Hi, we need a driverless forklift for the glass plants we serve. We own the trucks, run them ourselves and pay for every repair, so our own fitters must manage with hand tools and a trolley. Expect about 200 a year. Build cost should stay under €45,000 each.

The load is a steel rack of glass: 1,500 kg, centre of mass 500 mm from the fork heels and about 1 m above the rack's base. The racks stand on the floor, close together, and nothing gets under them except through two pockets: 840 mm between centres, 140 mm wide, open from 30 to 110 mm above the floor. Now and then it's a Euro pallet taken from its end, up to 1,000 kg. The top shelf is at 2.7 m and we want to be there within 30 seconds. Racks are often parked up to 40 mm out of line, and the truck should correct that without a second approach. Glass must lean back at least 4° while it travels, and tall racks mustn't rock against the truck.

Floors are level and indoors. It should do 1.2 m/s on the runs between halls and work eight hours on a charge. Our docks press two contacts against the truck's left side, 382 and 478 mm above the floor. Doors are 1.5 m wide and 2.7 m high. Keep it under 3.1 m long with the forks, turning within a 2 m radius, and under 3.3 t empty because of a floor we cross. People walk in the same aisles, so it has to meet ISO 3691-4.

**Design reasoning**

**What the rack asks of the truck**

The rack decides the layout. Outrigger legs beside the forks would make a light, cheap truck, but the racks stand close together and only their pockets are open. So the truck must hold the load out in front of its wheels.

The fork faces stand 280 mm ahead of the load axle, which puts the load 780 mm out: 1,500 × 0.78 = 1,170 kg m. I want the truck to answer with at least 1.5 times that.

**Weight at the back, within a 2 m turn**

More length would save ballast. But using all 3.1 m puts the rear corner 2.11 m from the turning point, which is too far. I stop at 2,780 mm, which gives 1.81 m, and add weight instead.

Eight steel plates of 81 kg flank the drive wheel, 1.28 m behind the load axle: 648 × 1.28 = 830 kg m. The 250 kg battery lies ahead of them. I estimate 2,020 kg m for the whole truck, or 1.7 times the load. Without the ballast it would barely balance.

With the load at full height and 2° forward, the load's moment grows to about 1,370 kg m and the truck's falls to 1,960. The drive wheel keeps (1,960 − 1,370) / 1.3 m, about 450 kg. With the load shifted to its side, a load wheel then bears about 2,080 kg, on a tyre rated for 3,000.

**A 2.7 m shelf and a 2.7 m door**

A single mast would need its upper carriage roller at 3.05 m, so it fails at the door. Two stages do it. The inner mast rises 1,500 mm and two leaf chains double that at the forks. Lowered, the mast stands just under 2 m.

The cylinders must push 2 × 1,810 kg (load, carriage, shifter and forks) plus 215 kg of inner mast, which is 37.6 kN. Two 50 mm bores do that at 96 bar. A lift is cut off at 118 bar, where they give 40.6 kN after losses. At 13 L/min the forks rise 110 mm/s. That takes 2.4 kW of oil power, so the pump motor is 3.5 kW.

The rails are S355 mast channel, 140 × 60 × 18 mm. At full lift the worst combined roller carries about 30 kN against a static rating of 140 kN. Two track rollers at the head of the outer mast take the inner mast's lean, so that the cylinders have little to do but push.

**Leaning the glass back and finding the pockets**

The mast pivots on 40 mm pins in the arms. Two cylinders act 900 mm above them. At full height, 2° forward, load and mast ask about 18 kN m; the cylinders give 22.6. The range is 2° forward and 5° back.

For racks out of line, the forks hang on a 70 mm chromed shaft that slides 50 mm each way. With friction at 0.15 this needs about 7.0 kN, and the 40 mm cylinder gives 7.6 on its weaker side. At the widest fork setting and full shift, each fork loads the shaft with 12.2 kN, 408 mm from a hanger: 148 MPa in bending.

By hand, the forks set from 550 to 1,030 mm over the blades. The narrow end passes between a Euro pallet's corner blocks with 25 mm on each side.

Above the backrest, a tube frame with rubber pads meets the rack about 1.1 m over the blades. Its pads lie in the plane of the fork faces, so the load still goes back to the heels and its lever doesn't grow.

The frame's two arms stand on a closed box, 80 × 80 × 6 mm tube welded between the shifter's sides. A full load leaning back 5° pushes the pads with at most 1,500 × 9.81 × sin 5° × 1.0 / 1.08 = 1.2 kN. A flat 15 mm plate would twist under that and let them give about 6 mm, enough for a tall rack to rock. The box is almost 30 times as stiff: each arm twists it with 0.6 kN × 455 mm = 270 N m over 345 mm, which is 0.2 mm at the pads. With the bending of arms, frame and sides I estimate 1 mm.

A brake stop drive end first throws the load at the pads too. The brake's 6.1 kN slows 4.5 t at 1.36 m/s², which adds up to 1,500 × 1.36 × 1.0 / 1.08 = 1.9 kN. Under the 3.1 kN of both, the pads give about 3 mm for a moment.

**One wheel that drives and steers**

Laden, the truck weighs about 4.5 t. At 2% rolling resistance that is 880 N, or 112 N m at the 254 mm wheel. The 2.5 kW motor and 24.1:1 gearbox give 160 N m, and 430 at peak.

The motor could turn with the wheel, but its power cables would twist. I keep it fixed on the steering axis and let the gearbox and wheel slew under it, on a crossed roller bearing.

Turning on the spot with 1,670 kg on a 125 mm tyre takes about 0.6 × 16.4 kN × 0.125 / 4 = 310 N m. The servo gives 450 through 210:1. Its current limit of 900 N m puts 214 on a reducer rated for 290.

**Seeing people past the forks**

Four safety scanners look along a plane 150 mm above the floor: two over the rear bumper's corners and two on the noses of the arms. The front pair sees ahead only when the forks are raised, because the lowered shifter stands in its view. The truck therefore travels drive end first with the forks just above that view, and is held to 0.3 m/s forks first or with the forks raised further. A switch edge runs round the bumper, and each fork has a sensor in its tip.

**Plate, tube and formed sheet**

At 200 a year the cost aim rules out large tools. Chassis, mast and carriage are laser-cut or flame-cut plate and sawn sections, welded. The bores that must line up are held on mandrels or reamed after welding.

A cast counterweight would need a pattern and be less dense. Flame-cut steel plates fill the same pockets.

The rear cover, hood and console are vacuum-formed ABS, 4 or 5 mm, which asks for 3° of draft and generous radii. An injection mould of that size wouldn't pay. Wheel hubs are sand-cast ductile iron; pins and axles are turned 42CrMo4. Forks, cylinders, gearboxes, bearings, battery and most of the electronics are bought.

**Charge, cables and hoses**

I estimate a mean draw of 1.4 kW, or 11.2 kWh a shift. The 48 V, 300 Ah battery holds 14.4. Two brass contacts on the left door meet the dock.

The controllers sit on one aluminium panel in the rear bay. Mast hoses and cables cross over the battery and leave through the front wall; those for the carriage run over a pulley between the chains. Looms for the console and lidar rise inside the posts and arch.

**Built from the bay, repaired from outside**

The chassis is welded and painted, then takes the ballast, the drive unit, the panel and the hydraulics through the open rear. Mast, wheels, shifter, forks, console and bumper follow. The battery and covers come last.

For repairs, the rear cover comes off with three screws. The battery rolls out sideways onto a trolley, so that job needs no hoist. Wheel and mast bearings are sealed, and the pivot pins have grease nipples.

**Check against the brief**

- Load: 1,500 kg at 500 mm, met by calculation; stability to be tested. A 1,000 kg pallet at 600 mm asks less (880 kg m), though the 800 mm forks reach only two thirds under it.
- Pockets: met, with 20 mm beside each 100 mm blade, 15 under it and 25 over it.
- Shelf: met; the blades reach 3,085 mm, and 2.7 m in 25 s of the 30 allowed.
- Misparked racks: travel met, 50 mm each way for the 40 asked. Shifting a full load isn't shown: it has only 8% of force in hand, on an assumed friction, to be tested. Above 0.16 it needs a larger cylinder. Lean: met, 5° where you ask for 4°.
- Rocking: met by calculation. The pads give about 1 mm under a full load that leans back 5°, and about 3 mm in a brake stop, half of what would let a tall rack rock; the give must be tested in both cases.
- Speed: met drive end first at travel height, 1.39 m/s against 1.2.
- Eight hours: not shown. Discharged to the usual 80%, the battery yields 11.5 kWh, just 3% over the estimated draw; to be tested on your routes. If the draw is higher, the battery must grow.
- Dock contacts: met, at 382 and 478 mm.
- Size: met. 2,780 mm long (limit 3,100), 1,355 wide with the shifter at both ends of its travel (doors 1,500), 2,400 high (doors 2,700), 1.81 m turning radius (limit 2).
- Mass: planned at 2,600 kg, but adding up the pieces gives nearly 3,000. Under the limit of 3,300 either way; to be weighed.
- ISO 3691-4: open. The performance levels of the safety functions and the scanners' fields must be worked out first, then the truck is to be tested.
- Repairs with hand tools and a trolley: missed for the heaviest jobs. The battery needs no more, but the drive unit and the mast take a hoist. Neither can be made light enough to lift by hand, so a question to you: can one of your workshops keep a hoist for these two jobs? Renewing a tyre misses too, since it takes a press. Would you stock hubs with their tyres already on?
- Cost: not costed, so the €45,000 stays open until parts and work are priced at 200 a year. Plate ballast, welded frames and formed covers serve it.

Weak spots: the lift rods push 85 mm behind the chain sheaves and twist the mast head with 3.2 kN m, so its welds need a fatigue test. Only the drive wheel brakes, so the stopping distances, empty and laden, must be worked out from its tyre's grip. Empty, with the mast raised and tilted back, that wheel carries about 1,670 of its rated 1,950 kg. A brake stop on the run, with the mast down, brings it to an estimated 1,840, to be tested. With the mast still up and tilted back, as when backing away from the top shelf, the centre of mass is about 0.9 m up and the brake's 6.1 kN at the tyre adds 6.1 × 0.9 / 1.3 = 4.2 kN, or 430 kg: 2,100 in all, which is more than 1,950. With the forks up the truck is held to 0.3 m/s, so tyre and gearbox are specified with a second rating of 2,200 kg for this brief peak. Their makers' data must confirm it before the order.

design.py (build123d, millimetres) builds the pieces and their assembly, and ends with product, the parts list, where each made piece names the folder of its shop programs. Part 1 of 6:

FILE: design.py
"""Driverless counterbalanced stacker, 1,500 kg at 500 mm. The load axle is at y = 0 and the forks point to +y."""
import functools
import math

from build123d import *


SIDES = (-1, 1)
UP, DOWN, LEFT, RIGHT, FORE, AFT = (0, 0, 1), (0, 0, -1), (-1, 0, 0), (1, 0, 0), (0, 1, 0), (0, -1, 0)
BASE = (Align.CENTER, Align.CENTER, Align.MIN)
CLEAR = {3: 3.4, 4: 4.5, 5: 5.5, 6: 6.6, 8: 9, 10: 11, 12: 13.5, 16: 17.5, 20: 22}  # clearance holes, ISO 273 medium
COLLAR, COLLAR_T = {6: (9, 14), 8: (11, 18), 12: (17.5, 24)}, 1  # steel collars take the screws' load through plastic: hole, flange
PITCH = {3: 0.5, 4: 0.7, 5: 0.8, 6: 1, 8: 1.25, 10: 1.5, 12: 1.75, 16: 2, 20: 2.5}
FRONT_VIEW = Plane.XZ  # sketches in (x, z); they extrude toward the rear
SIDE_VIEW = Plane.YZ  # sketches in (y, z); they extrude toward +x


def sin(degrees):
    return math.sin(math.radians(degrees))


def cos(degrees):
    return math.cos(math.radians(degrees))


def tan(degrees):
    return math.tan(math.radians(degrees))


def ring(diameter, count, start=0):
    """Points on a pitch circle."""
    return [(diameter / 2 * cos(start + 360 * k / count), diameter / 2 * sin(start + 360 * k / count)) for k in range(count)]


def grid(xs, ys):
    return [(x, y) for x in xs for y in ys]


def both(value):
    return (-value, value)


def mid(span):
    return (span[0] + span[1]) / 2


def size(span):
    return span[1] - span[0]


def outline(*corners):
    """A face through corners (u, v), or (u, v, radius) where the corner is rounded."""
    with BuildSketch() as shape:
        Polygon(*[c[:2] for c in corners], align=None)
        for corner in corners:
            if len(corner) == 3 and corner[2]:
                fillet(shape.vertices().sort_by_distance((*corner[:2], 0))[0], corner[2])
    face = shape.face()
    return face if face.normal_at().Z > 0 else -face


def window(us, vs, radius=0):
    return outline((us[0], vs[0], radius), (us[1], vs[0], radius), (us[1], vs[1], radius), (us[0], vs[1], radius))


def discs(points, diameter):
    return [Face(Wire.make_circle(diameter / 2, Plane((*p, 0)))) for p in points]


def block(xs, ys, zs):
    return Solid.make_box(size(xs), size(ys), size(zs), Plane((xs[0], ys[0], zs[0])))


def rod(start, way, diameter, length):
    return Solid.make_cylinder(diameter / 2, length, Plane(start, z_dir=way))


def turned(profile):
    """A profile of (radius, z), revolved about z."""
    with BuildPart() as part:
        with BuildSketch(Plane.XZ):
            add(outline(*profile))
        revolve(axis=Axis.Z)
    return part.part


def strip(points, thickness, radius):
    """The section of a folded sheet. The points follow one face; the metal lies to their left."""
    ways = [(Vector(*b) - Vector(*a)).normalized() for a, b in zip(points, points[1:])]
    lefts = [Vector(-w.Y, w.X) for w in ways]
    near, far = [points[0]], [tuple(Vector(*points[0]) + lefts[0] * thickness)[:2]]
    for k, point in enumerate(points[1:-1]):
        inward = ways[k].cross(ways[k + 1]).Z > 0
        mitre = (lefts[k] + lefts[k + 1]) * (thickness / (1 + lefts[k].dot(lefts[k + 1])))
        near.append((*point, radius + thickness * inward))
        far.append((*tuple(Vector(*point) + mitre)[:2], radius + thickness * (not inward)))
    return outline(*near, points[-1], tuple(Vector(*points[-1]) + lefts[-1] * thickness)[:2], *far[::-1])


def box_section(width, height, wall):
    """Cold-formed hollow section, EN 10219: the outer corner radius is twice the wall."""
    with BuildSketch() as section:
        RectangleRounded(width, height, 2 * wall)
        RectangleRounded(width - 2 * wall, height - 2 * wall, wall, mode=Mode.SUBTRACT)
    return section.sketch


def plate(plane, thickness, shape, *cuts):
    """A flat piece: the shape less the cuts, extruded from the plane."""
    with BuildPart() as part:
        with BuildSketch(plane):
            add(shape)
            for cut in cuts:
                add(cut, mode=Mode.SUBTRACT)
        extrude(amount=thickness)
    return part.part


def symmetric(*corners):
    """An outline from the corners of its right half."""
    return outline(*corners, *[(-c[0], *c[1:]) for c in corners[::-1]])


def blind_thread(start, way, d, depth):
    """A tapped hole, and the core hole that runs on under it."""
    return [rod(start, way, d, depth), rod(start, way, round(d - PITCH[d] + 0.01, 1), depth + 3 * PITCH[d])]


def at(point, way=UP, across=None):
    """The place of a copy whose z axis points that way."""
    return Plane(point, x_dir=across or ((0, 1, 0) if abs(way[0]) > 0.9 else (1, 0, 0)), z_dir=way).location


# ---------------------------------------------------------------- Body sizes
HALF = 545  # to the outside of the side plates
FRONT, REAR = -300, -1580
DECK, EDGE_R = 1305, 110  # top of the body, and the radius of its long edges
SHOULDER = DECK - EDGE_R
SKIRT_TOP = 315
SEAM_Y, SEAM_LEAN = -1268, 7  # the seam of the rear cover at the deck, and its lean
DECK_FRONT = -1018
GAP = 2  # between covers

# ---------------------------------------------------------------- Formed covers
WALL, COVER_WALL = 4, 5  # of the formed ABS
DRAFT = 3
COVER_REAR, COVER_KNEE, COVER_SWEEP, COVER_BROW = -1570, 425, 3900, 120
COVER_LENGTH = 1035  # along the seam; the lower edge tucks in behind the skirt
COVER_FRAME = Plane((0, SEAM_Y - GAP, DECK), x_dir=RIGHT, z_dir=(0, -cos(SEAM_LEAN), sin(SEAM_LEAN)))
COVER_SCREWS = grid((-300, 0, 300), (-1295,))
RECESS_DEPTH, RECESS_FOOT, RECESS_HALF, RECESS_FLARE, RECESS_SLOPE, RECESS_CORNER, RECESS_R = 14, 470, 210, 4, 40, 45, 20
NOTCH_HALF, NOTCH_FLOOR, NOTCH_BACK, NOTCH_R = 70, 1240, -1425, (18, 16)  # radii inside and at the rim
VENTS = ((408, 180), (378, 160), (348, 140))  # height and length of each slot
VENT_WIDTH = 10
HOOD_FOOT, HOOD_BREAK, HOOD_NOSE_R = 1135, -510, 200
HOOD_SCREWS = grid((-690, -890), (1172,))
HOOD_RIB, HOOD_RIB_YS = (8, 60), (-870, -725)  # thick and deep
HOOD_LEDGE = (850, 30, 6)  # on the bulkhead, under the hood's rear edge
CONSOLE_WIDTH, CONSOLE_Z = 850, (1452, 1828)
CONSOLE_SEAM, CONSOLE_DEPTH, CONSOLE_LID, LID_GAP = -1110, 170, 49, 1
CONSOLE_FACE = CONSOLE_SEAM - CONSOLE_DEPTH
CONSOLE_CORNERS, CONSOLE_EDGE_R = (30, 48), 20
SCREEN_AT, SCREEN_BEZEL, SCREEN_CUT = (0, 1620), (272, 170), (256, 154)
BUTTON_HOLE = 22.5  # IEC 60947-5-1, 22 mm
KEYS = grid((-330,), (1690, 1570))
BUTTONS = [(-265, 1690), (-265, 1550), (335, 1700), (335, 1625)]
STOP_AT, SIDE_STOP = (335, 1548), (-1170, 1545)
GAUGE_AT, GAUGE_CUT = (230, 1628), (24, 72)
POST_X, POST_SECTION = 370, (50, 140, 4)
ARCH_R, ARCH_TUBE, ARCH_TOP = 205, (60, 60, 3), 2226
ARCH_Y = CONSOLE_SEAM - ARCH_TUBE[0] / 2
ARCH_NOTCH, POST_NOTCH = (ARCH_TUBE[0] + 2, ARCH_TUBE[1] + 3), (POST_SECTION[0] + 2, POST_SECTION[1] + 2)
TOWER_Y = -1230
ANTENNA_AT = (300, -1190)
RATING_PLATE, RATING_AT = (115, 100), (-1170, 1680)
SHELL_POSTS, LID_SCREWS = grid(both(150), (1545, 1770)), grid(both(330), (1560, 1760))


def seam_y(z):
    """The rear edge of the side plates and the deck."""
    return SEAM_Y - (DECK - z) * tan(SEAM_LEAN)


def sweep_point(inset, angle):
    """On the long arc of the rear cover, seen from the side."""
    return (COVER_REAR + COVER_SWEEP - (COVER_SWEEP - inset) * cos(angle), COVER_KNEE + (COVER_SWEEP - inset) * sin(angle))


def flanks(point, normal, inset):
    """Two planes, one the mirror of the other, whose normals point out of a scoop."""
    return [Plane(Vector(s * point[0], *point[1:]) + (n := Vector(s * normal[0], *normal[1:]).normalized()) * inset, z_dir=n) for s in SIDES]


def cover_recess(inset):
    """The shallow field in the rear cover, wider toward the top."""
    depth, outside = RECESS_DEPTH + inset, COVER_REAR - 10
    low, high = sweep_point(depth, 0), sweep_point(depth, 16)
    with BuildPart() as recess:
        with BuildSketch(SIDE_VIEW):
            with BuildLine():
                Polyline(high, (outside, high[1]), (outside, low[1]), low)
                RadiusArc(low, high, COVER_SWEEP - depth)
            make_face()
        extrude(amount=HALF, both=True)
        split(bisect_by=Plane((0, low[0], RECESS_FOOT - inset * tan(RECESS_SLOPE / 2)), z_dir=(0, -cos(RECESS_SLOPE), sin(RECESS_SLOPE))))
        slope = (sin(RECESS_SLOPE), cos(RECESS_SLOPE) * cos(SEAM_LEAN), -cos(RECESS_SLOPE) * sin(SEAM_LEAN) - sin(RECESS_SLOPE) * tan(RECESS_FLARE))
        for plane in flanks((RECESS_HALF, COVER_REAR + RECESS_DEPTH, RECESS_FOOT), slope, inset):
            split(bisect_by=plane, keep=Keep.BOTTOM)
        fillet([e for e in recess.edges().filter_by(GeomType.LINE) if abs(e.center().X) > 1 and e.center().Y > outside + 1 and e.center().Z < DECK], RECESS_CORNER + inset)
        fillet([e for e in recess.faces().filter_by(GeomType.CYLINDER).sort_by(SortBy.AREA)[-1].edges() if e.center().Z < DECK], RECESS_R + inset)
    return recess.part


def cover_notch(inset):
    """The scoop in the brow, where the pendant's cable hangs over."""
    with BuildPart() as notch:
        with BuildSketch(SIDE_VIEW):
            add(outline((COVER_REAR, NOTCH_FLOOR - inset - 14), (NOTCH_BACK + inset * 0.6, NOTCH_FLOOR - inset, 25 + inset), (NOTCH_BACK + inset * 1.1 + 50, DECK + 20), (COVER_REAR, DECK + 20)))
        extrude(amount=HALF, both=True)
        for plane in flanks((NOTCH_HALF, NOTCH_BACK, NOTCH_FLOOR), (cos(30), sin(30) * cos(45), -sin(30) * sin(45)), inset):
            split(bisect_by=plane, keep=Keep.BOTTOM)
        fillet([e for e in notch.edges() if abs(e.center().X) > 1 and e.center().Y > COVER_REAR + 1 and e.center().Z < DECK + 19], NOTCH_R[0] + inset)
    return notch.part


@functools.cache
def cover_body(inset):
    """The rear cover as a solid, longer than the piece, in the frame of its seam."""
    rise = math.degrees(math.asin((DECK - COVER_BROW - COVER_KNEE) / (COVER_SWEEP - COVER_BROW)))
    brow = (sweep_point(COVER_BROW, rise)[0], DECK - inset)
    half, reach = HALF - 1 - inset, 600
    with BuildPart() as body:
        with BuildSketch(SIDE_VIEW):
            with BuildLine():
                Polyline(brow, (DECK_FRONT, DECK - inset), (DECK_FRONT, 0), (COVER_REAR + inset, 0), sweep_point(inset, 0))
                RadiusArc(sweep_point(inset, 0), sweep_point(inset, rise), COVER_SWEEP - inset)
                RadiusArc(sweep_point(inset, rise), brow, COVER_BROW - inset)
            make_face()
        extrude(amount=HALF + 50, both=True)
        with BuildSketch(Plane(COVER_FRAME.origin, x_dir=RIGHT, z_dir=-COVER_FRAME.y_dir)):
            Trapezoid(2 * (half + reach * tan(DRAFT)), 2 * reach, 90 - DRAFT)
        extrude(amount=2 * DECK, both=True, mode=Mode.INTERSECT)
        sides = [f for f in body.faces().filter_by(GeomType.PLANE) if abs(f.normal_at().X) > 0.9]
        fillet([e for f in sides for e in f.edges() if e.center().Z > 1 and e.center().Y < DECK_FRONT - 1], EDGE_R - inset)
        for scoop, radius in ((cover_recess(inset), RECESS_R), (cover_notch(inset), NOTCH_R[1])):
            add(scoop, mode=Mode.SUBTRACT)
            fillet(body.edges(Select.NEW), radius - inset)
    return COVER_FRAME.to_local_coords(body.part)


def make_rear_cover():
    with BuildPart() as cover:
        add(cover_body(0))
        add(cover_body(COVER_WALL), mode=Mode.SUBTRACT)
        add(block(both(HALF + 10), (-COVER_LENGTH, 50), (0, 400)), mode=Mode.INTERSECT)
        for z, length in VENTS:
            with BuildSketch(Plane.XY.offset(100)):
                with Locations((0, COVER_FRAME.to_local_coords(Vector(0, COVER_REAR, z)).Y)):
                    SlotOverall(length, VENT_WIDTH)
            extrude(amount=200, mode=Mode.SUBTRACT)
        add([COVER_FRAME.to_local_coords(rod((x, y, DECK + 1), DOWN, COLLAR[8][0], 10)) for x, y in COVER_SCREWS], mode=Mode.SUBTRACT)
    return cover.part


@functools.cache
def hood_body(inset):
    """The battery hood as a solid, longer and deeper than the piece. Its nose slopes clear of the tilted mast."""
    slope = math.degrees(math.atan2(DECK - HOOD_FOOT, FRONT - HOOD_BREAK))
    top, foot, tail = DECK - inset, HOOD_FOOT - 200, DECK_FRONT - 200
    crest = HOOD_BREAK - inset * tan(slope / 2)
    with BuildPart() as body:
        with BuildSketch(SIDE_VIEW):
            add(outline((tail, foot), (crest + (top - foot) / tan(slope), foot), (crest, top, HOOD_NOSE_R - inset), (tail, top)))
        extrude(amount=HALF + 50, both=True)
        with BuildSketch(FRONT_VIEW):
            with Locations((0, HOOD_FOOT)):
                Trapezoid(2 * (HALF - inset + 250 * tan(DRAFT)), 500, 90 - DRAFT)
        extrude(amount=-tail + 10, both=True, mode=Mode.INTERSECT)
        fillet([e for e in body.edges() if abs(e.center().X) > HALF - 30 and e.center().Z > foot + 1 and e.center().Y > tail + 1], EDGE_R - inset)
    return body.part


def hood_side(s, y, z):
    """The plane of the hood's drafted side at that place."""
    return Plane((s * (HALF - (z - HOOD_FOOT) * tan(DRAFT)), y, z), x_dir=(0, s, 0), z_dir=(s * cos(DRAFT), 0, sin(DRAFT)))


def make_hood():
    with BuildPart() as hood:
        add(hood_body(0))
        add(hood_body(WALL), mode=Mode.SUBTRACT)
        add(block(both(HALF + 10), (DECK_FRONT + GAP, FRONT - 8), (HOOD_FOOT, DECK + 10)), mode=Mode.INTERSECT)
        sides = [hood_side(s, y, z) for s in SIDES for y, z in HOOD_SCREWS]
        add([rod(side.origin + side.z_dir, -side.z_dir, COLLAR[8][0], 2 * WALL) for side in sides], mode=Mode.SUBTRACT)
    return hood.part


def make_hood_rib():
    """Bonded across the inside of the top, from shoulder to shoulder."""
    thick, deep = HOOD_RIB
    with BuildPart() as rib:
        with BuildSketch(FRONT_VIEW):
            add(symmetric((HALF - WALL, HOOD_FOOT), (HALF - WALL - (DECK - WALL - HOOD_FOOT) * tan(DRAFT), DECK - WALL, EDGE_R - WALL)))
            add(window(both(HALF), (DECK - WALL - deep, DECK)), mode=Mode.INTERSECT)
        extrude(amount=thick / 2, both=True)
    return rib.part


def make_hood_ledge():
    length, width, thick = HOOD_LEDGE
    return plate(Plane.XY, thick, window(both(length / 2), (0, width)))


@functools.cache
def console_body(depth, inset, below=0):
    """A console shell as a solid on z = 0; y is the height over the floor."""
    grow = below * tan(DRAFT) - inset
    xs, (low, high) = both(CONSOLE_WIDTH / 2 + grow), (CONSOLE_Z[0] - grow, CONSOLE_Z[1] + grow)
    with BuildPart() as body:
        with BuildSketch(Plane.XY.offset(-below)):
            add(outline((xs[0], low, CONSOLE_CORNERS[0] + grow), (xs[1], low, CONSOLE_CORNERS[0] + grow), (xs[1], high, CONSOLE_CORNERS[1] + grow), (xs[0], high, CONSOLE_CORNERS[1] + grow)))
        extrude(amount=depth - inset + below, taper=DRAFT)
        fillet(body.faces().sort_by(Axis.Z)[-1].edges(), CONSOLE_EDGE_R - inset)
    return body.part


def console_side(s, y, z):
    """The plane of the console's drafted side at that place."""
    return Plane((s * (CONSOLE_WIDTH / 2 - (CONSOLE_SEAM - y) * tan(DRAFT)), y, z), x_dir=UP, z_dir=(s * cos(DRAFT), -sin(DRAFT), 0))


def console_top(x, y):
    """The plane of the console's drafted top at that place."""
    return Plane((x, y, CONSOLE_Z[1] - (CONSOLE_SEAM - y) * tan(DRAFT)), x_dir=RIGHT, z_dir=(0, -sin(DRAFT), cos(DRAFT)))


CONSOLE_FRAME = FRONT_VIEW.offset(-CONSOLE_SEAM)


def make_console_shell():
    with BuildPart() as shell:
        add(console_body(CONSOLE_DEPTH, 0))
        add(console_body(CONSOLE_DEPTH, WALL, 5), mode=Mode.SUBTRACT)
        with BuildSketch(Plane.XY.offset(CONSOLE_DEPTH)):
            with Locations(SCREEN_AT):
                RectangleRounded(*SCREEN_CUT, 4)
            with Locations(GAUGE_AT):
                RectangleRounded(*GAUGE_CUT, 4)
            add(discs([*KEYS, *BUTTONS, STOP_AT], BUTTON_HOLE))
        extrude(amount=-WALL, mode=Mode.SUBTRACT)
        with BuildSketch(Plane.XZ.offset(-CONSOLE_Z[1] - 1)):  # notches for the arch
            for s in SIDES:
                add(window([s * ARCH_R + w for w in both(ARCH_NOTCH[0] / 2)], (-10, ARCH_NOTCH[1]), 5))
        extrude(amount=20, mode=Mode.SUBTRACT)
        with BuildSketch(Plane.XZ.offset(-CONSOLE_Z[0] + 1)):  # notches for the posts
            for s in SIDES:
                add(window([s * POST_X + w for w in both(POST_NOTCH[0] / 2)], (-10, POST_NOTCH[1]), 5))
        extrude(amount=-25, mode=Mode.SUBTRACT)
        add(rod((0, CONSOLE_Z[1], CONSOLE_SEAM - TOWER_Y), AFT, 25, 20), mode=Mode.SUBTRACT)
        for side, d in [*[(console_side(s, *SIDE_STOP), BUTTON_HOLE) for s in SIDES], (console_top(*ANTENNA_AT), 12.5)]:
            add(CONSOLE_FRAME.to_local_coords(rod(side.origin + side.z_dir, -side.z_dir, d, 2 * WALL)), mode=Mode.SUBTRACT)
    return shell.part


def make_console_lid():
    with BuildPart() as lid:
        add(console_body(CONSOLE_LID, 0))
        add(console_body(CONSOLE_LID, WALL, 5), mode=Mode.SUBTRACT)
        add([rod((x, z, CONSOLE_LID), DOWN, COLLAR[6][0], WALL) for x, z in LID_SCREWS], mode=Mode.SUBTRACT)
    return lid.part


# ---------------------------------------------------------------- Axes
WHEEL_D, WHEEL_X = 360, (425, 550)
AXLE_Z = WHEEL_D / 2
STEER_Y = -1300  # the wheelbase
DRIVE_D, DRIVE_WIDTH = 254, 125
PIVOT = (-130, 180)  # y and z of the tilt axis
TILT_RANGE = (-2, 5)  # forward, back
STROKE, LIFTED = 1500, 90  # of the inner mast; the forks go twice as far
SHIFT = 50  # each way

# ---------------------------------------------------------------- Chassis
FLOOR_Z = (65, 85)
PLATE = 12  # sides, walls and webs
INSIDE = HALF - PLATE
WAIST = HOOD_FOOT - GAP  # top of the sides and the front wall
BULKHEAD = DECK_FRONT - PLATE  # its rear face
SKIRT_T, SKIRT_R, SKIRT_FRONT = 8, 110, -1140
SKIRT_HALF = HALF + SKIRT_T
ARM_X, ARM_TOP = (365, 405), 404
DOORWAY = ((-975, -370), (335, 1035))
WELL_X, WELL_D, WELL_END = (235, 247), 410, -1545
SEAT_Z = (373, 393)
DRIVE_SCREWS = grid(both(215), (-215, -100, 100, 215))
BATTERY, BATTERY_Y, BATTERY_Z = (940, 480, 480), -700, 350  # it rolls out over the sill
RAIL_SECTION, RAIL_UNDER, RAIL_HALF, RAIL_PLAY = (20, 70), 315, 510, 2  # the rails stand on edge and guide it
RAIL_REACH, RAIL_TOP = BATTERY[1] / 2 + RAIL_PLAY, RAIL_UNDER + RAIL_SECTION[1]
TRACK_ROLLER, TRACK_STUD, TRACK_XS = (35, 18), (16, 1.5, 32.5), (-460, -230, 0, 230, 460)  # KR35: ring, and the stud's thread and length
TRACK_Z = BATTERY_Z - TRACK_ROLLER[0] / 2
BATTERY_BAR = (30, 12)  # the left bar is the end stop, the right one locks the battery in
BATTERY_SCREW_X, BATTERY_SCREW_YS = (BATTERY[0] + BATTERY_BAR[0]) / 2 + 1, both(RAIL_REACH + RAIL_SECTION[0] / 2)
BALLAST_T, BALLAST_COUNT, BALLAST_RODS = 80, 4, ((290, -1290), (400, -1440))
BALLAST_EYE = (385, -1281)  # a thread for an eye bolt in each face, over the centre of mass
PAD_AT, PAD_D, PAD_H = (470, -1380), 78, 45
BUMPER_HALF, BUMPER_REAR, BUMPER_R, BUMPER_T = 620, -1660, 25, 10
BUMPER_TOP = FLOOR_Z[1] + BUMPER_T
EDGE_Z, EDGE_DEPTH = (80, 105), 22
RIM_T = 8  # a rim on the plate backs the switch edge over its whole height
EDGE_RAIL, EDGE_SLOT, EDGE_MARGIN = (10, 2, 1.5), 14, 30  # the edge's C-rail: depth, back and wall; its opening; from its end to the first screw
EDGE_RAILS = {"side": (SKIRT_FRONT - BUMPER_REAR - BUMPER_R, 3), "rear": (2 * (BUMPER_HALF - BUMPER_R), 6)}  # length and screws
BUMPER_SCREWS = [(s * x, y) for s in SIDES for x, y in ((585, -1260), (330, -1612))]
HATCH_SCREWS, HATCH_SIZE = grid(both(220), (130, 275)), (480, 190)
PILLAR_SCREWS = grid((-1190,), (1097, 1123))  # they close the threads for an accessory
SCANNER_AT, CABLE_HOLE = (585, -1618), 22
SCAN_Z = 150  # the plane of all four scanners: 50 under the top of the lying test piece of ISO 3691-4
SCANNER_WINDOW, SCANNER_CAP, SCANNER_PLUG_Z = (60, 100), (46, 4), 50  # from a scanner's base
SCANNER_HANG = SCAN_Z + mid(SCANNER_WINDOW)  # the rear pair hangs head down from this height
NOSE_SCANNER, NOSE_SCREWS = (140, SCAN_Z - mid(SCANNER_WINDOW)), grid((88,), (128, 158))  # y and z of the scanners that look ahead under the raised forks
DECK_T, FOOT_T = COVER_WALL, 10
FOOT_SCREWS = grid((-40, 40), (-45, 45))
POST_Y = CONSOLE_SEAM - POST_SECTION[1] / 2
PENDANT_AT, SOCKET_AT = (25, -1215), (-45, -1140)
AXLE_SCREW_PCD, AXLE_SPIGOT, PIVOT_D, PIVOT_SCREW_PCD = 100, 60, 40, 62
TILT_X, TILT_Z, TILT_GAP, TILT_LUG = 325, 1080, 30, (10, 56, 50)  # lugs: thick, wide, long to the pin
TILT_BEAM_Y, TILT_BEAM = -620, (80, 80, 6)
PIN_D, PIN_SCREW = 25, (20.5, 0)  # a screw through its head keeps each pin in and from turning
DOOR_T, DOOR_FLANGE, DOOR_SCREWS = 2, (503, 430), grid((516,), (500, 780, 1060))
DOOR_OUTLINE = ((-1112, 295), (-1015, 1128))  # its rear corners
DOOR_SLOT = (-540, (490, 865), 40)
CLIP_ZS, CLIP_REACH = (570, 930), PLATE + 0.8
CLIP_YS, CLIP_SEAT = (-720, -450), 3.8  # these clips rest on the sill by their slopes
CHARGER_AT, CHARGER_SIZE, CHARGER_SCREW_Y = (-835, 430), (330, 165, 15), 125
CONTACT_SIZE, CONTACT_Z, CONTACT_SCREW_Y = (250, 40, 10), 48, 70
CHARGER_SEAT, CONTACT_SEAT = 7, CHARGER_SIZE[2] + 1 - CONTACT_SIZE[2]
TERMINAL_POST, TERMINAL_HOLE, CABLE_LUG = (13, 25), 18, (3, 40, 12)  # the post's flats and length; the lug's palm, length and barrel
CONTACT_HOLES = (-CONTACT_SCREW_Y, 0, CONTACT_SCREW_Y)  # the terminal post stands between two screws
PANEL_X, PANEL_Z, PANEL_T = (-515, 95), (445, 1245), 10
PANEL_SCREWS = grid((PANEL_X[0] + 15, PANEL_X[1] - 15), (PANEL_Z[0] + 15, mid(PANEL_Z), PANEL_Z[1] - 65))
PUMP_AT, SHELF_Z, SHELF_T = (405, -1160), 790, 8
SHELF_SCREWS = grid([PUMP_AT[0] + x for x in both(85)], (885, 945))
VALVE_AT, VALVE_SIZE = (190, 1000), (130, 220, 70)
VALVE_SCREWS = grid([VALVE_AT[0] + x for x in both(55)], [VALVE_AT[1] + z for z in both(98)])
LOOM_WINDOW = ((-200, -20), (1258, 1286), 10)  # above the panel
POWER_WINDOW = ((-200, -85), (842, 882), 15)  # through bulkhead and panel
MAST_WINDOWS = (((-20, 90), (940, 1020), 20), ((-40, 40), (370, 450), 20))


def mirrored(points):
    return [(s * u, v) for s in SIDES for u, v in points]


def around(centre, points):
    return [(centre[0] + u, centre[1] + v) for u, v in points]


def make_floor():
    """Ears carry the bumper; the horns in front close the boxes behind the wheels."""
    (side_x, side_y), (rear_x, rear_y) = BUMPER_SCREWS[2:]
    shape = symmetric((ARM_X[1], FRONT), (ARM_X[1], -190), (HALF, -190), (HALF, SKIRT_FRONT), (SKIRT_HALF, SKIRT_FRONT), (SKIRT_HALF, side_y + 40), (side_x + 25, side_y + 40, 15), (side_x + 25, side_y - 40, 15),
                      (SKIRT_HALF, side_y - 40), (SKIRT_HALF, REAR, SKIRT_R + SKIRT_T), (rear_x + 40, REAR), (rear_x + 40, rear_y - 25, 15), (rear_x - 40, rear_y - 25, 15), (rear_x - 40, REAR))
    return plate(Plane.XY, size(FLOOR_Z), shape, discs([(0, STEER_Y)], WELL_D), discs(mirrored(BALLAST_RODS), 20), discs(mirrored([PAD_AT]), 12), discs(BUMPER_SCREWS, 8))


def make_side_plate():
    low, top = FLOOR_Z[1], SHOULDER - 10
    shape = outline((seam_y(low), low), (-110, low), (-110, ARM_TOP), (FRONT - 3, ARM_TOP), (FRONT - 3, WAIST), (DECK_FRONT, WAIST), (DECK_FRONT, top), (seam_y(top), top))
    return plate(SIDE_VIEW, PLATE, shape, window(*DOORWAY, 30), discs([(0, AXLE_Z)], WHEEL_D + 36), discs(PILLAR_SCREWS, 6))


def make_front_wall():
    notch = (TILT_X - 42, TILT_X + 42)
    shape = symmetric((ARM_X[0] - 0.5, FLOOR_Z[1]), (ARM_X[0] - 0.5, RAIL_UNDER + 0.5), (ARM_X[1] + 0.5, RAIL_UNDER + 0.5), (ARM_X[1] + 0.5, FLOOR_Z[1]), (INSIDE, FLOOR_Z[1]), (INSIDE, WAIST),
                      (notch[1], WAIST), (notch[1], TILT_Z - 70, 15), (notch[0], TILT_Z - 70, 15), (notch[0], WAIST))
    return plate(FRONT_VIEW, PLATE, shape, [window(*w) for w in MAST_WINDOWS], discs(mirrored(DOOR_SCREWS), 6))


def make_bulkhead():
    shape = symmetric((INSIDE, FLOOR_Z[1]), (INSIDE, SHOULDER), (HALF - EDGE_R, DECK - DECK_T))
    ports = window([VALVE_AT[0] + x for x in both(42)], [VALVE_AT[1] + z for z in (-104, 85)], 15)
    return plate(FRONT_VIEW, PLATE, shape, ports, window(*LOOM_WINDOW), window(*POWER_WINDOW), discs(PANEL_SCREWS + VALVE_SCREWS, 8), discs(SHELF_SCREWS, 10))


def make_arm():
    """It runs through the front wall and back to the bulkhead, under the battery rails."""
    shape = outline((DECK_FRONT, FLOOR_Z[1]), (FRONT, FLOOR_Z[1]), (FRONT, FLOOR_Z[0]), (110, FLOOR_Z[0], 60), (110, 260, 60), (20, ARM_TOP), (FRONT, ARM_TOP), (FRONT, RAIL_UNDER), (DECK_FRONT, RAIL_UNDER))
    return plate(SIDE_VIEW, size(ARM_X), shape, discs([(0, AXLE_Z)], AXLE_SPIGOT), discs([PIVOT], PIVOT_D), window((-930, -450), (150, 250), 45),
                 discs(around((0, AXLE_Z), ring(AXLE_SCREW_PCD, 6, 30)), 12), discs(around(PIVOT, ring(PIVOT_SCREW_PCD, 2, 90)) + NOSE_SCREWS, 8))


def make_fender():
    return plate(SIDE_VIEW, HALF - ARM_X[0], strip([(FRONT, ARM_TOP), (100, ARM_TOP), (100 + 95 * cos(45), ARM_TOP - 95 * sin(45))], 6, 150))


def make_well_wall():
    return plate(SIDE_VIEW, PLATE, window((WELL_END, BULKHEAD), (FLOOR_Z[1], SEAT_Z[0])))


def make_drive_seat():
    shape = window(both(WELL_X[1]), (WELL_END - STEER_Y, BULKHEAD - STEER_Y))
    return plate(Plane.XY, size(SEAT_Z), shape, discs([(0, 0)], WELL_D), discs(DRIVE_SCREWS, 12))


def make_battery_rail():
    with BuildPart() as rail:
        add(plate(FRONT_VIEW.offset(-RAIL_SECTION[0] / 2), RAIL_SECTION[0], window(both(RAIL_HALF), (RAIL_UNDER, RAIL_TOP)), discs(grid(TRACK_XS, (TRACK_Z,)), TRACK_STUD[0] + 0.5)))
        add([s for x in both(BATTERY_SCREW_X) for s in blind_thread((x, 0, RAIL_TOP), DOWN, 10, 22)], mode=Mode.SUBTRACT)
    return rail.part


def make_battery_bar():
    """The screw in its middle presses the battery's ledge down."""
    return plate(Plane.XY, BATTERY_BAR[1], window(both(BATTERY_BAR[0] / 2), both(BATTERY_SCREW_YS[1] + 15), 5), discs(grid((0,), BATTERY_SCREW_YS), CLEAR[10]), discs([(0, 0)], 10))


def make_tilt_beam():
    return plate(SIDE_VIEW, 2 * INSIDE, box_section(*TILT_BEAM))


def lug(length):
    thick, wide = TILT_LUG[:2]
    with BuildPart() as part:
        with BuildSketch():
            Rectangle(length, wide, align=(Align.MIN, Align.CENTER))
            Circle(wide / 2)
            add(discs([(0, 0)], PIN_D) + discs([PIN_SCREW], 6), mode=Mode.SUBTRACT)
        extrude(amount=thick / 2, both=True)
    return part.part


def make_tilt_lug():
    return lug(TILT_LUG[2])


def scanner_frame(s):
    """On the bumper's corner; its y axis points at the skirt."""
    centre = Vector(s * (HALF - SKIRT_R), REAR + SKIRT_T + SKIRT_R)
    inward = (centre - Vector(s * SCANNER_AT[0], SCANNER_AT[1])).normalized()
    return Plane((s * SCANNER_AT[0], SCANNER_AT[1], BUMPER_TOP), x_dir=(inward.Y, -inward.X, 0))


def skirt_hole(s):
    """Where the scanner's cable enters the skirt, and its direction."""
    inward = scanner_frame(s).y_dir
    return Vector(s * (HALF - SKIRT_R), REAR + SKIRT_T + SKIRT_R, SCANNER_HANG - SCANNER_PLUG_Z) - inward * (SKIRT_R + SKIRT_T), inward


def make_skirt():
    with BuildPart() as skirt:
        with BuildSketch(Plane.XY.offset(FLOOR_Z[1])):
            add(strip([(-SKIRT_HALF, SKIRT_FRONT), (-SKIRT_HALF, REAR), (SKIRT_HALF, REAR), (SKIRT_HALF, SKIRT_FRONT)], SKIRT_T, SKIRT_R))
        extrude(amount=SKIRT_TOP - FLOOR_Z[1])
        with BuildSketch(FRONT_VIEW.offset(-REAR)):
            add(window(both(190), (140, 265), 20))  # to reach the drive wheel
            add(discs(HATCH_SCREWS, 8))
        extrude(amount=-SKIRT_T, mode=Mode.SUBTRACT)
        add([rod(place - way, way, CABLE_HOLE, SKIRT_T + 4) for place, way in map(skirt_hole, SIDES)], mode=Mode.SUBTRACT)
    return skirt.part


def foot_screws():
    return [p for s in SIDES for p in around((s * POST_X, POST_Y), FOOT_SCREWS)]


def make_deck():
    low = SHOULDER - 10
    with BuildPart() as body:
        with BuildSketch(FRONT_VIEW.offset(-DECK_FRONT)):
            add(symmetric((HALF, low), (HALF, DECK, EDGE_R)))
        extrude(amount=300)
        split(bisect_by=Plane((0, SEAM_Y, DECK), z_dir=COVER_FRAME.z_dir), keep=Keep.BOTTOM)
    with BuildPart() as deck:
        add(Solid.thicken(Shell([f for f in body.faces() if abs(f.normal_at().Y) < 0.01 and f.center().Z > low + 1]), -DECK_T))
        with BuildSketch(Plane.XY.offset(DECK)):
            add(discs(foot_screws(), CLEAR[10]) + discs([SOCKET_AT], 20.5))
            add([window([s * POST_X + x for x in both(18)], [POST_Y + y for y in both(50)], 10) for s in SIDES])
        extrude(amount=-DECK_T, mode=Mode.SUBTRACT)
    return deck.part


def make_deck_beam():
    """Under the deck: it takes the console's screws, and its ledge those of the rear cover."""
    edge = HALF - EDGE_R - 2
    shape = symmetric((edge, BULKHEAD), (edge, SEAM_Y + 8), (340, SEAM_Y + 8), (340, -1320, 15))
    ways = [window([s * POST_X + x for x in both(18)], [POST_Y + y for y in both(50)], 10) for s in SIDES]
    return plate(Plane.XY, PLATE, shape, window(both(280), (-1230, -1070), 30), ways, discs(foot_screws(), 10), discs(COVER_SCREWS, 8))


HOOD_RAIL = (300, 10)


def make_hood_rail():
    (y0, z), (y1, _) = HOOD_SCREWS
    foot = (z - WAIST - WALL * sin(DRAFT) - HOOD_RAIL[1] * sin(DRAFT)) / cos(DRAFT)
    return plate(Plane.XY, HOOD_RAIL[1], window(both(HOOD_RAIL[0] / 2), (-round(foot, 1), 20)), discs(grid(both((y0 - y1) / 2), (0,)), 8))


def make_ballast_plate():
    x0, x1, y0, y1 = WELL_X[1] + 8, INSIDE - 10, WELL_END, BULKHEAD - 8
    with BuildPart() as ballast:
        add(plate(Plane.XY, BALLAST_T, outline((x0, y0, 10), (x1 - 110, y0), (x1, y0 + 110), (x1, y1, 10), (x0, y1, 10)), discs(BALLAST_RODS, CLEAR[20])))
        add(blind_thread((*BALLAST_EYE, 0), UP, 12, 24) + blind_thread((*BALLAST_EYE, BALLAST_T), DOWN, 12, 24), mode=Mode.SUBTRACT)
    return ballast.part


PAD_SEAT = 20
PAD_PROFILE = [(COLLAR[12][0] / 2, PAD_H), (COLLAR[12][0] / 2, PAD_SEAT), (13, PAD_SEAT), (13, 0), (PAD_D / 2 - 8, 0), (PAD_D / 2, 8), (PAD_D / 2, PAD_H)]


def make_anti_tip_pad():
    return turned(PAD_PROFILE)


def make_hatch():
    return plate(FRONT_VIEW, 3, window(both(HATCH_SIZE[0] / 2), [mid((130, 275)) + z for z in both(HATCH_SIZE[1] / 2)], 10), discs(HATCH_SCREWS, CLEAR[8]))


SCANNER_FOOT, SCANNER_RISE = [(-23, 14), (23, 14), (0, -28)], 16  # nuts on three studs set the bracket's height, pitch and roll
LEVEL_STUD = (6, 40)


def make_bumper_plate():
    near = (SKIRT_HALF + 1, REAR - 1, SKIRT_R + SKIRT_T + 1)
    shape = outline((-BUMPER_HALF, SKIRT_FRONT), (-BUMPER_HALF, BUMPER_REAR, BUMPER_R), (BUMPER_HALF, BUMPER_REAR, BUMPER_R), (BUMPER_HALF, SKIRT_FRONT), (near[0], SKIRT_FRONT), near, (-near[0], *near[1:]), (-near[0], SKIRT_FRONT))
    feet = [tuple(scanner_frame(s).from_local_coords(p))[:2] for s in SIDES for p in SCANNER_FOOT]
    return plate(Plane.XY, BUMPER_T, shape, discs(BUMPER_SCREWS, CLEAR[8]), discs(feet, 6))


def round_bumper(out, thickness):
    """The plan of a band round the bumper plate, that far out from its edge."""
    half, rear = BUMPER_HALF + out, BUMPER_REAR - out
    return strip([(half, SKIRT_FRONT), (half, rear), (-half, rear), (-half, SKIRT_FRONT)], thickness, BUMPER_R + out)


def rail_seats(kind):
    """The middle of each C-rail's back; x runs along the rail and z outward."""
    if kind == "rear":
        return [at((0, BUMPER_REAR - RIM_T, mid(EDGE_Z)), AFT)]
    return [at((s * (BUMPER_HALF + RIM_T), SKIRT_FRONT - EDGE_RAILS[kind][0] / 2, mid(EDGE_Z)), (s, 0, 0)) for s in SIDES]


def rail_holes(kind):
    length, count = EDGE_RAILS[kind]
    return [((length - 2 * EDGE_MARGIN) * (k / (count - 1) - 0.5), 0) for k in range(count)]


def edge_screws():
    return [seat * Pos(*p) for kind in EDGE_RAILS for seat in rail_seats(kind) for p in rail_holes(kind)]


def make_bumper_rim():
    with BuildPart() as rim:
        with BuildSketch(Plane.XY.offset(EDGE_Z[0])):
            add(round_bumper(0, RIM_T))
        extrude(amount=size(EDGE_Z))
        add([place * rod((0, 0, 0), DOWN, 6, RIM_T) for place in edge_screws()], mode=Mode.SUBTRACT)
    return rim.part


def make_edge_rail(kind):
    (depth, back, wall), half = EDGE_RAIL, size(EDGE_Z) / 2
    with BuildPart() as part:
        with BuildSketch(SIDE_VIEW):
            add(window(both(half), (0, depth)))
            add([window(both(half - wall), (back, depth - wall)), window(both(EDGE_SLOT / 2), (back, depth))], mode=Mode.SUBTRACT)
        extrude(amount=EDGE_RAILS[kind][0] / 2, both=True)
        add([rod((*p, 0), UP, CLEAR[6], back) for p in rail_holes(kind)], mode=Mode.SUBTRACT)
    return part.part


def make_switch_edge():
    """Its foot slides into the side rails and snaps into the rear one; moulded corners close the rails' ends. The contact chamber is solid."""
    depth, _, wall = EDGE_RAIL
    neck, lip, face = EDGE_SLOT / 2, depth - wall, RIM_T + depth + EDGE_DEPTH
    with BuildPart() as edge:
        with BuildSketch(Plane.XY.offset(EDGE_Z[0])):
            add(round_bumper(RIM_T, depth + EDGE_DEPTH))
        extrude(amount=size(EDGE_Z))
        fillet([e for e in edge.edges() if e.length > 80 and max(abs(e.center().X) - BUMPER_HALF, BUMPER_REAR - e.center().Y) > face / 2], 8)
        for kind, (length, _) in EDGE_RAILS.items():
            foot = plate(SIDE_VIEW.offset(-length / 2), length, symmetric((neck, depth), (neck, lip), (neck + 2, lip), (neck - 1, lip - 2.5)))
            for seat in rail_seats(kind):
                add(seat * block(both(length / 2), both(size(EDGE_Z) / 2), (0, depth)), mode=Mode.SUBTRACT)
                add(seat * foot)
    return edge.part


SCANNER_BACK, SCANNER_BRACKET_T, SCANNER_BRACKET_W = 34, 6, 64  # the bracket stays inside the scanner's blind quarter
SCANNER_SCREWS = grid(both(18), (18,))


def make_scanner_bracket():
    thick, back, top = SCANNER_BRACKET_T, SCANNER_BACK + SCANNER_BRACKET_T, SCANNER_HANG - BUMPER_TOP - SCANNER_RISE
    with BuildPart() as bracket:
        with BuildSketch(SIDE_VIEW):
            add(strip([(SCANNER_FOOT[2][1] - 10, 0), (back, 0), (back, top)], thick, thick))
        extrude(amount=SCANNER_BRACKET_W / 2, both=True)
        chamfer(bracket.edges().filter_by(Axis.Z).group_by(Axis.Y)[0], 22)
        add([rod((*p, 0), UP, CLEAR[6], thick) for p in SCANNER_FOOT] + [rod((x, SCANNER_BACK, top - z), FORE, CLEAR[6], thick) for x, z in SCANNER_SCREWS], mode=Mode.SUBTRACT)
        add(rod((0, SCANNER_BACK, top - SCANNER_PLUG_Z), FORE, 20, thick), mode=Mode.SUBTRACT)
    return bracket.part


def make_nose_bracket():
    """On the arm's inner face; the scanner's blind quarter looks at it."""
    y, z = NOSE_SCANNER
    back, top = NOSE_SCREWS[0][0] - 12, NOSE_SCREWS[1][1] + 12
    low, high = (z + SCANNER_SCREWS[0][1] + v for v in both(14))
    shape = outline((back, low, 6), (y + 30, low, 6), (y + 30, high, 6), (back + 28, high, 6), (back + 28, top, 6), (back, top, 6))
    return plate(SIDE_VIEW, SCANNER_BRACKET_T, shape, discs(NOSE_SCREWS, CLEAR[8]), discs(around(NOSE_SCANNER, SCANNER_SCREWS), CLEAR[6]))


# ---------------------------------------------------------------- Doors and charging plate
def door(charger):
    """The right door. Its flange is screwed to the front wall; two clips hook behind the pillar, and it hangs by two more on the sill."""
    (low_y, low), (top_y, top) = DOOR_OUTLINE
    slot_y, slot_z, slot_width = DOOR_SLOT
    with BuildPart() as part:
        with BuildSketch(Plane.XY.offset(low)):
            add(strip([(DOOR_FLANGE[0], FRONT), (HALF, FRONT), (HALF, low_y - 10)], DOOR_T, DOOR_T))
        extrude(amount=top - low)
        with BuildSketch(SIDE_VIEW):
            add(outline((low_y - 3, low, 20), (FRONT - 8, low), (FRONT - 8, DOOR_FLANGE[1], 3), (FRONT + 10, DOOR_FLANGE[1]), (FRONT + 10, top), (top_y, top, 30)))
            with Locations((slot_y, mid(slot_z))):
                SlotOverall(size(slot_z), slot_width, rotation=90, mode=Mode.SUBTRACT)  # the grip
            if charger:
                add(discs(around(CHARGER_AT, grid(both(CHARGER_SCREW_Y), (0,))), CLEAR[6]), mode=Mode.SUBTRACT)
                add(discs(around(CHARGER_AT, grid(CONTACT_HOLES, both(CONTACT_Z))), 40), mode=Mode.SUBTRACT)  # well clear of the live screws and posts
        extrude(amount=HALF + 10, mode=Mode.INTERSECT)
        add([rod((x, FRONT, z), FORE, CLEAR[6], DOOR_T) for x, z in DOOR_SCREWS], mode=Mode.SUBTRACT)
    return part.part


def make_right_door():
    return door(False)


def make_left_door():
    with BuildPart() as part:
        add(mirror(door(True), Plane.YZ, mode=Mode.PRIVATE))
    return part.part


def make_door_clip():
    with BuildPart() as clip:
        extrude(strip([(-CLIP_REACH, -20), (-CLIP_REACH, 3), (0, 3 + CLIP_REACH), (0, 50)], DOOR_T, DOOR_T).translate((0, 0, -20)), amount=40)
    return clip.part


def make_charging_plate():
    length, height, thick = CHARGER_SIZE
    with BuildPart() as part:
        extrude(window(both(length / 2), both(height / 2)), amount=thick)
        with BuildSketch(Plane.XY.offset(thick)):
            with Locations(*grid((0,), both(CONTACT_Z))):
                RectangleRounded(CONTACT_SIZE[0] + 0.6, CONTACT_SIZE[1] + 0.6, 6.3)
        extrude(amount=1 - CONTACT_SIZE[2], mode=Mode.SUBTRACT)
        add([rod((*p, 0), UP, COLLAR[8][0], thick) for p in grid(both(CONTACT_SCREW_Y), both(CONTACT_Z))], mode=Mode.SUBTRACT)
        add([rod((0, y, 0), UP, TERMINAL_HOLE, thick) for y in both(CONTACT_Z)], mode=Mode.SUBTRACT)
        add([s for x in both(CHARGER_SCREW_Y) for s in (rod((x, 0, 0), UP, COLLAR[6][0], thick), rod((x, 0, CHARGER_SEAT), UP, 15, thick))], mode=Mode.SUBTRACT)
    return part.part


def make_charging_contact():
    return plate(Plane.XY, CONTACT_SIZE[2], window(both(CONTACT_SIZE[0] / 2), both(CONTACT_SIZE[1] / 2), 6), discs(grid(CONTACT_HOLES, (0,)), 8))


# ---------------------------------------------------------------- Load wheels: z runs outward from the arm's face
HUB_D, HUB_START = 270, WHEEL_X[0] - ARM_X[1]
HUB_END = HUB_START + size(WHEEL_X)
WHEEL_BEARING = (60, 110, 22)  # 6212
BEARING_ZS = (36, 101)
NUT_Z = BEARING_ZS[1] + WHEEL_BEARING[2]
RING_Z, RING_D, RING_PCD = NUT_Z + 4, 212, 176
AXLE_FLANGE, NUT_THREAD = (125, 15), (55, 2)  # KM11
JOURNAL = WHEEL_BEARING[0] / 2 - 0.005
AXLE_PROFILE = [(0, -30), (AXLE_SPIGOT / 2 - 1, -30), (AXLE_SPIGOT / 2 - 0.02, -29), (AXLE_SPIGOT / 2 - 0.02, 0), (AXLE_FLANGE[0] / 2, 0), (AXLE_FLANGE[0] / 2, AXLE_FLANGE[1]), (36, AXLE_FLANGE[1], 3), (36, BEARING_ZS[0]),
                (JOURNAL, BEARING_ZS[0]), (JOURNAL, NUT_Z - 5), (JOURNAL - 1, NUT_Z - 4), (26, NUT_Z - 4), (26, NUT_Z), (NUT_THREAD[0] / 2, NUT_Z), (NUT_THREAD[0] / 2, NUT_Z + 13), (26, NUT_Z + 14.5), (0, NUT_Z + 14.5)]
HUB_BOSS_Z, HUB_WEB_Z = BEARING_ZS[0] - 6, RING_Z - 32
HUB_DISH = [(76, HUB_BOSS_Z), (79, HUB_WEB_Z, 12), (115, HUB_WEB_Z, 12), (119, HUB_START)]  # as cast
TYRE_LEAD, TYRE_GRIP = 17, 0.15  # a tyre starts on a lead-in before it is pressed onto its seat
BEARING_SEAT = WHEEL_BEARING[1] / 2 - 0.01  # N7
HUB_PROFILE = [(HUB_D / 2 - 2, HUB_START), (HUB_D / 2 - 0.4, HUB_START + 2), (HUB_D / 2 - 0.4, HUB_START + TYRE_LEAD), (HUB_D / 2 + TYRE_GRIP, HUB_START + TYRE_LEAD + 1),
               (HUB_D / 2 + TYRE_GRIP, HUB_END - 2), (HUB_D / 2 - 2, HUB_END), (120, HUB_END), (112, RING_Z), (56, RING_Z), (BEARING_SEAT, RING_Z - 1), (BEARING_SEAT, BEARING_ZS[0] - 0.1),
               (50, BEARING_ZS[0] - 0.1), (50, HUB_BOSS_Z), *HUB_DISH]
RING_PROFILE = [(51, NUT_Z + 0.1), (54, NUT_Z + 0.1), (54.9, NUT_Z + 1), (54.9, RING_Z), (RING_D / 2, RING_Z), (RING_D / 2, RING_Z + 8), (RING_D / 2 - 2, RING_Z + 10), (68, RING_Z + 10), (51, RING_Z + 2)]
SPACER_PROFILE = [(30.25, BEARING_ZS[0] + 22), (35, BEARING_ZS[0] + 22), (35, BEARING_ZS[1]), (30.25, BEARING_ZS[1])]


def make_stub_axle():
    with BuildPart() as axle:
        add(turned(AXLE_PROFILE))
        add([rod((*p, 0), UP, CLEAR[12], AXLE_FLANGE[1]) for p in ring(AXLE_SCREW_PCD, 6, 30)], mode=Mode.SUBTRACT)
    return axle.part


def make_wheel_hub():
    with BuildPart() as hub:
        add(turned(HUB_PROFILE))
        add([s for p in ring(RING_PCD, 6, 30) for s in blind_thread((*p, RING_Z), DOWN, 10, 20)], mode=Mode.SUBTRACT)
    return hub.part


def make_bearing_cover():
    with BuildPart() as cover:
        add(turned(RING_PROFILE))
        add([rod((*p, RING_Z), UP, CLEAR[10], 10) for p in ring(RING_PCD, 6, 30)], mode=Mode.SUBTRACT)
    return cover.part


def make_bearing_spacer():
    return turned(SPACER_PROFILE)

def tyre(size_of_bore, diameter, span):
    bore = size_of_bore + 2 * TYRE_GRIP - 0.08  # the seat is 0.3 over the band's bore as sold; the band is drawn stretched onto it
    return turned([(bore / 2, span[0]), (diameter / 2 - 22, span[0]), (diameter / 2, span[0] + 5, 7), (diameter / 2, span[1] - 5, 7), (diameter / 2 - 22, span[1]), (bore / 2, span[1])])


def make_load_tyre():
    return tyre(HUB_D, WHEEL_D, (HUB_START, HUB_END))


def make_lock_nut():
    with BuildPart() as nut:
        add(turned([(NUT_THREAD[0] / 2, 0), (33.5, 0), (37.5, 2), (37.5, 11), (NUT_THREAD[0] / 2, 11)]))
        with PolarLocations(37.5, 4):
            Box(6, 7, 11, align=BASE, mode=Mode.SUBTRACT)
    return nut.part


# ---------------------------------------------------------------- Drive and steering unit, about the steering axis
MODULE, RING_TEETH, PINION_TEETH, BACKLASH = 2.5, 105, 25, 0.12
PINION_X = MODULE * (RING_TEETH + PINION_TEETH) / 2
STEER_RATIO, HELICAL_RATIO, BEVEL_RATIO = 50, 4.3, 5.6
DRIVE_Z = DRIVE_D / 2
DRIVE_PLATE = (470, 20)
PLATE_TOP = SEAT_Z[1] + DRIVE_PLATE[1]
SLEW = (115, 240, 28)  # crossed roller bearing: bore, outside, width
SLEW_PCD, SLEW_HOLES = (139, 217), 12
SLEW_Z = SEAT_Z[1] - 6 - SLEW[2]
GEAR_Z, GEAR_FOOT, GEAR_FOOT_R = (SLEW_Z, SLEW_Z + 30), SLEW_Z - 16, 125  # the teeth stand round the bearing, close under the plate
GEAR_BORE, MOTOR_SPIGOT, MOTOR_PCD = 195, 110, 215
REDUCER_FLANGE, REDUCER_SPIGOT, REDUCER_PCD, REDUCER_SHAFT = 115, 110, 130, (14, 65)  # the shaft's shoulder and end, from the flange
PINION_Z, PINION_BORE = (PLATE_TOP - REDUCER_SHAFT[1] - 1, GEAR_Z[1] + 2, PLATE_TOP - REDUCER_SHAFT[0]), 32
PINION_KEY, FEELER_KEY = (10, 8, 40, 5, 3.3), (3, 3, 14, 1.8, 1.4)  # DIN 6885: width, height, length, depth in the shaft and in the hub
ENCODER_SPIGOT, ENCODER_PCD, ENCODER_Z = 70, 86, PLATE_TOP - 10  # of the cup that sinks the encoder into the plate
ENCODER_D, ENCODER_PILOT, ENCODER_FACE_PCD = 58, (36, 10), 48  # clamping flange
FEELER_Z, FEELER_BORE, FEELER_HUB_R = (ENCODER_Z - 31, ENCODER_Z - 17, ENCODER_Z - 11), 10, 12  # the encoder's pinion
DRIVE_HUB_D, DRIVE_HUB_PCD, DRIVE_PILOT, DRIVE_FLANGE_X = 190, 88, 55, -28
MOTOR_HEIGHT, BRAKE_D, BRAKE_PCD, BRAKE_HEIGHT, SPEED_PCD, SPEED_HEIGHT = 240, 148, 132, 63.9, 72, 45
REDUCER_HEIGHT, SERVO_PCD, SERVO_HEIGHT = 140, 90, 150
LAYSHAFT_X, HELICAL_Z, GEARCASE_X = 105, (270, 296), (75, 157)


def tip(teeth):
    return MODULE * (teeth + 2) / 2


def gear_outline(teeth):
    """Involute teeth of 20 degrees; the first is centred on x."""
    pitch, root = MODULE * teeth / 2, MODULE * (teeth - 2.5) / 2
    base = pitch * cos(20)
    involute = lambda r: math.tan(a := math.acos(min(base / r, 1))) - a
    half = lambda r: math.degrees((math.pi * MODULE / 2 - BACKLASH) / (2 * pitch) + involute(pitch) - involute(r))
    radii = [max(base, root) + (tip(teeth) - max(base, root)) * (k / 4) ** 1.5 for k in range(5)]
    point = lambda r, a: Vector(r * cos(a), r * sin(a))
    edges = []
    for k in range(teeth):
        a, b = 360 * k / teeth, 360 * (k + 1) / teeth
        for s in SIDES:
            edges.append(Edge.make_spline([point(r, a + s * half(r)) for r in radii]))
            if root < base:
                edges.append(Edge.make_line(point(root, a + s * half(root)), point(base, a + s * half(base))))
        edges.append(Edge.make_three_point_arc(*[point(radii[-1], a + s * half(radii[-1])) for s in (-1, 0, 1)]))
        edges.append(Edge.make_three_point_arc(*[point(root, c) for c in (a + half(root), (a + b) / 2, b - half(root))]))
    return Face(Wire(edges))


def cut_teeth(teeth, span):
    """What the hob takes out of a blank."""
    return plate(Plane.XY.offset(span[0]), size(span), discs([(0, 0)], 2 * tip(teeth) + 10), gear_outline(teeth))


GEAR_SEAT = SLEW[1] / 2 + 0.02
GEAR_BORES = [(GEAR_SEAT + 0.6, GEAR_Z[1]), (GEAR_SEAT, GEAR_Z[1] - 0.6), (GEAR_SEAT, GEAR_Z[0]), (GEAR_BORE / 2, GEAR_Z[0]), (GEAR_BORE / 2, GEAR_FOOT + 3), (GEAR_BORE / 2 + 2, GEAR_FOOT)]
GEAR_PROFILE = [(GEAR_FOOT_R, GEAR_FOOT), (GEAR_FOOT_R, GEAR_Z[0]), (tip(RING_TEETH), GEAR_Z[0]), (tip(RING_TEETH), GEAR_Z[1]), *GEAR_BORES]
PINION_PROFILE, FEELER_PROFILE = ([(bore / 2, zs[0]), (tip(PINION_TEETH), zs[0]), (tip(PINION_TEETH), zs[1]), (hub, zs[1]), (hub, zs[2]), (bore / 2 + 0.5, zs[2]), (bore / 2, zs[2] - 0.5)]
                                  for bore, hub, zs in ((PINION_BORE, 26, PINION_Z), (FEELER_BORE, FEELER_HUB_R, FEELER_Z)))
CUP_FLOOR, CUP_DEPTH, CUP_FLANGE = 6, PLATE_TOP - ENCODER_Z, (98, 5)
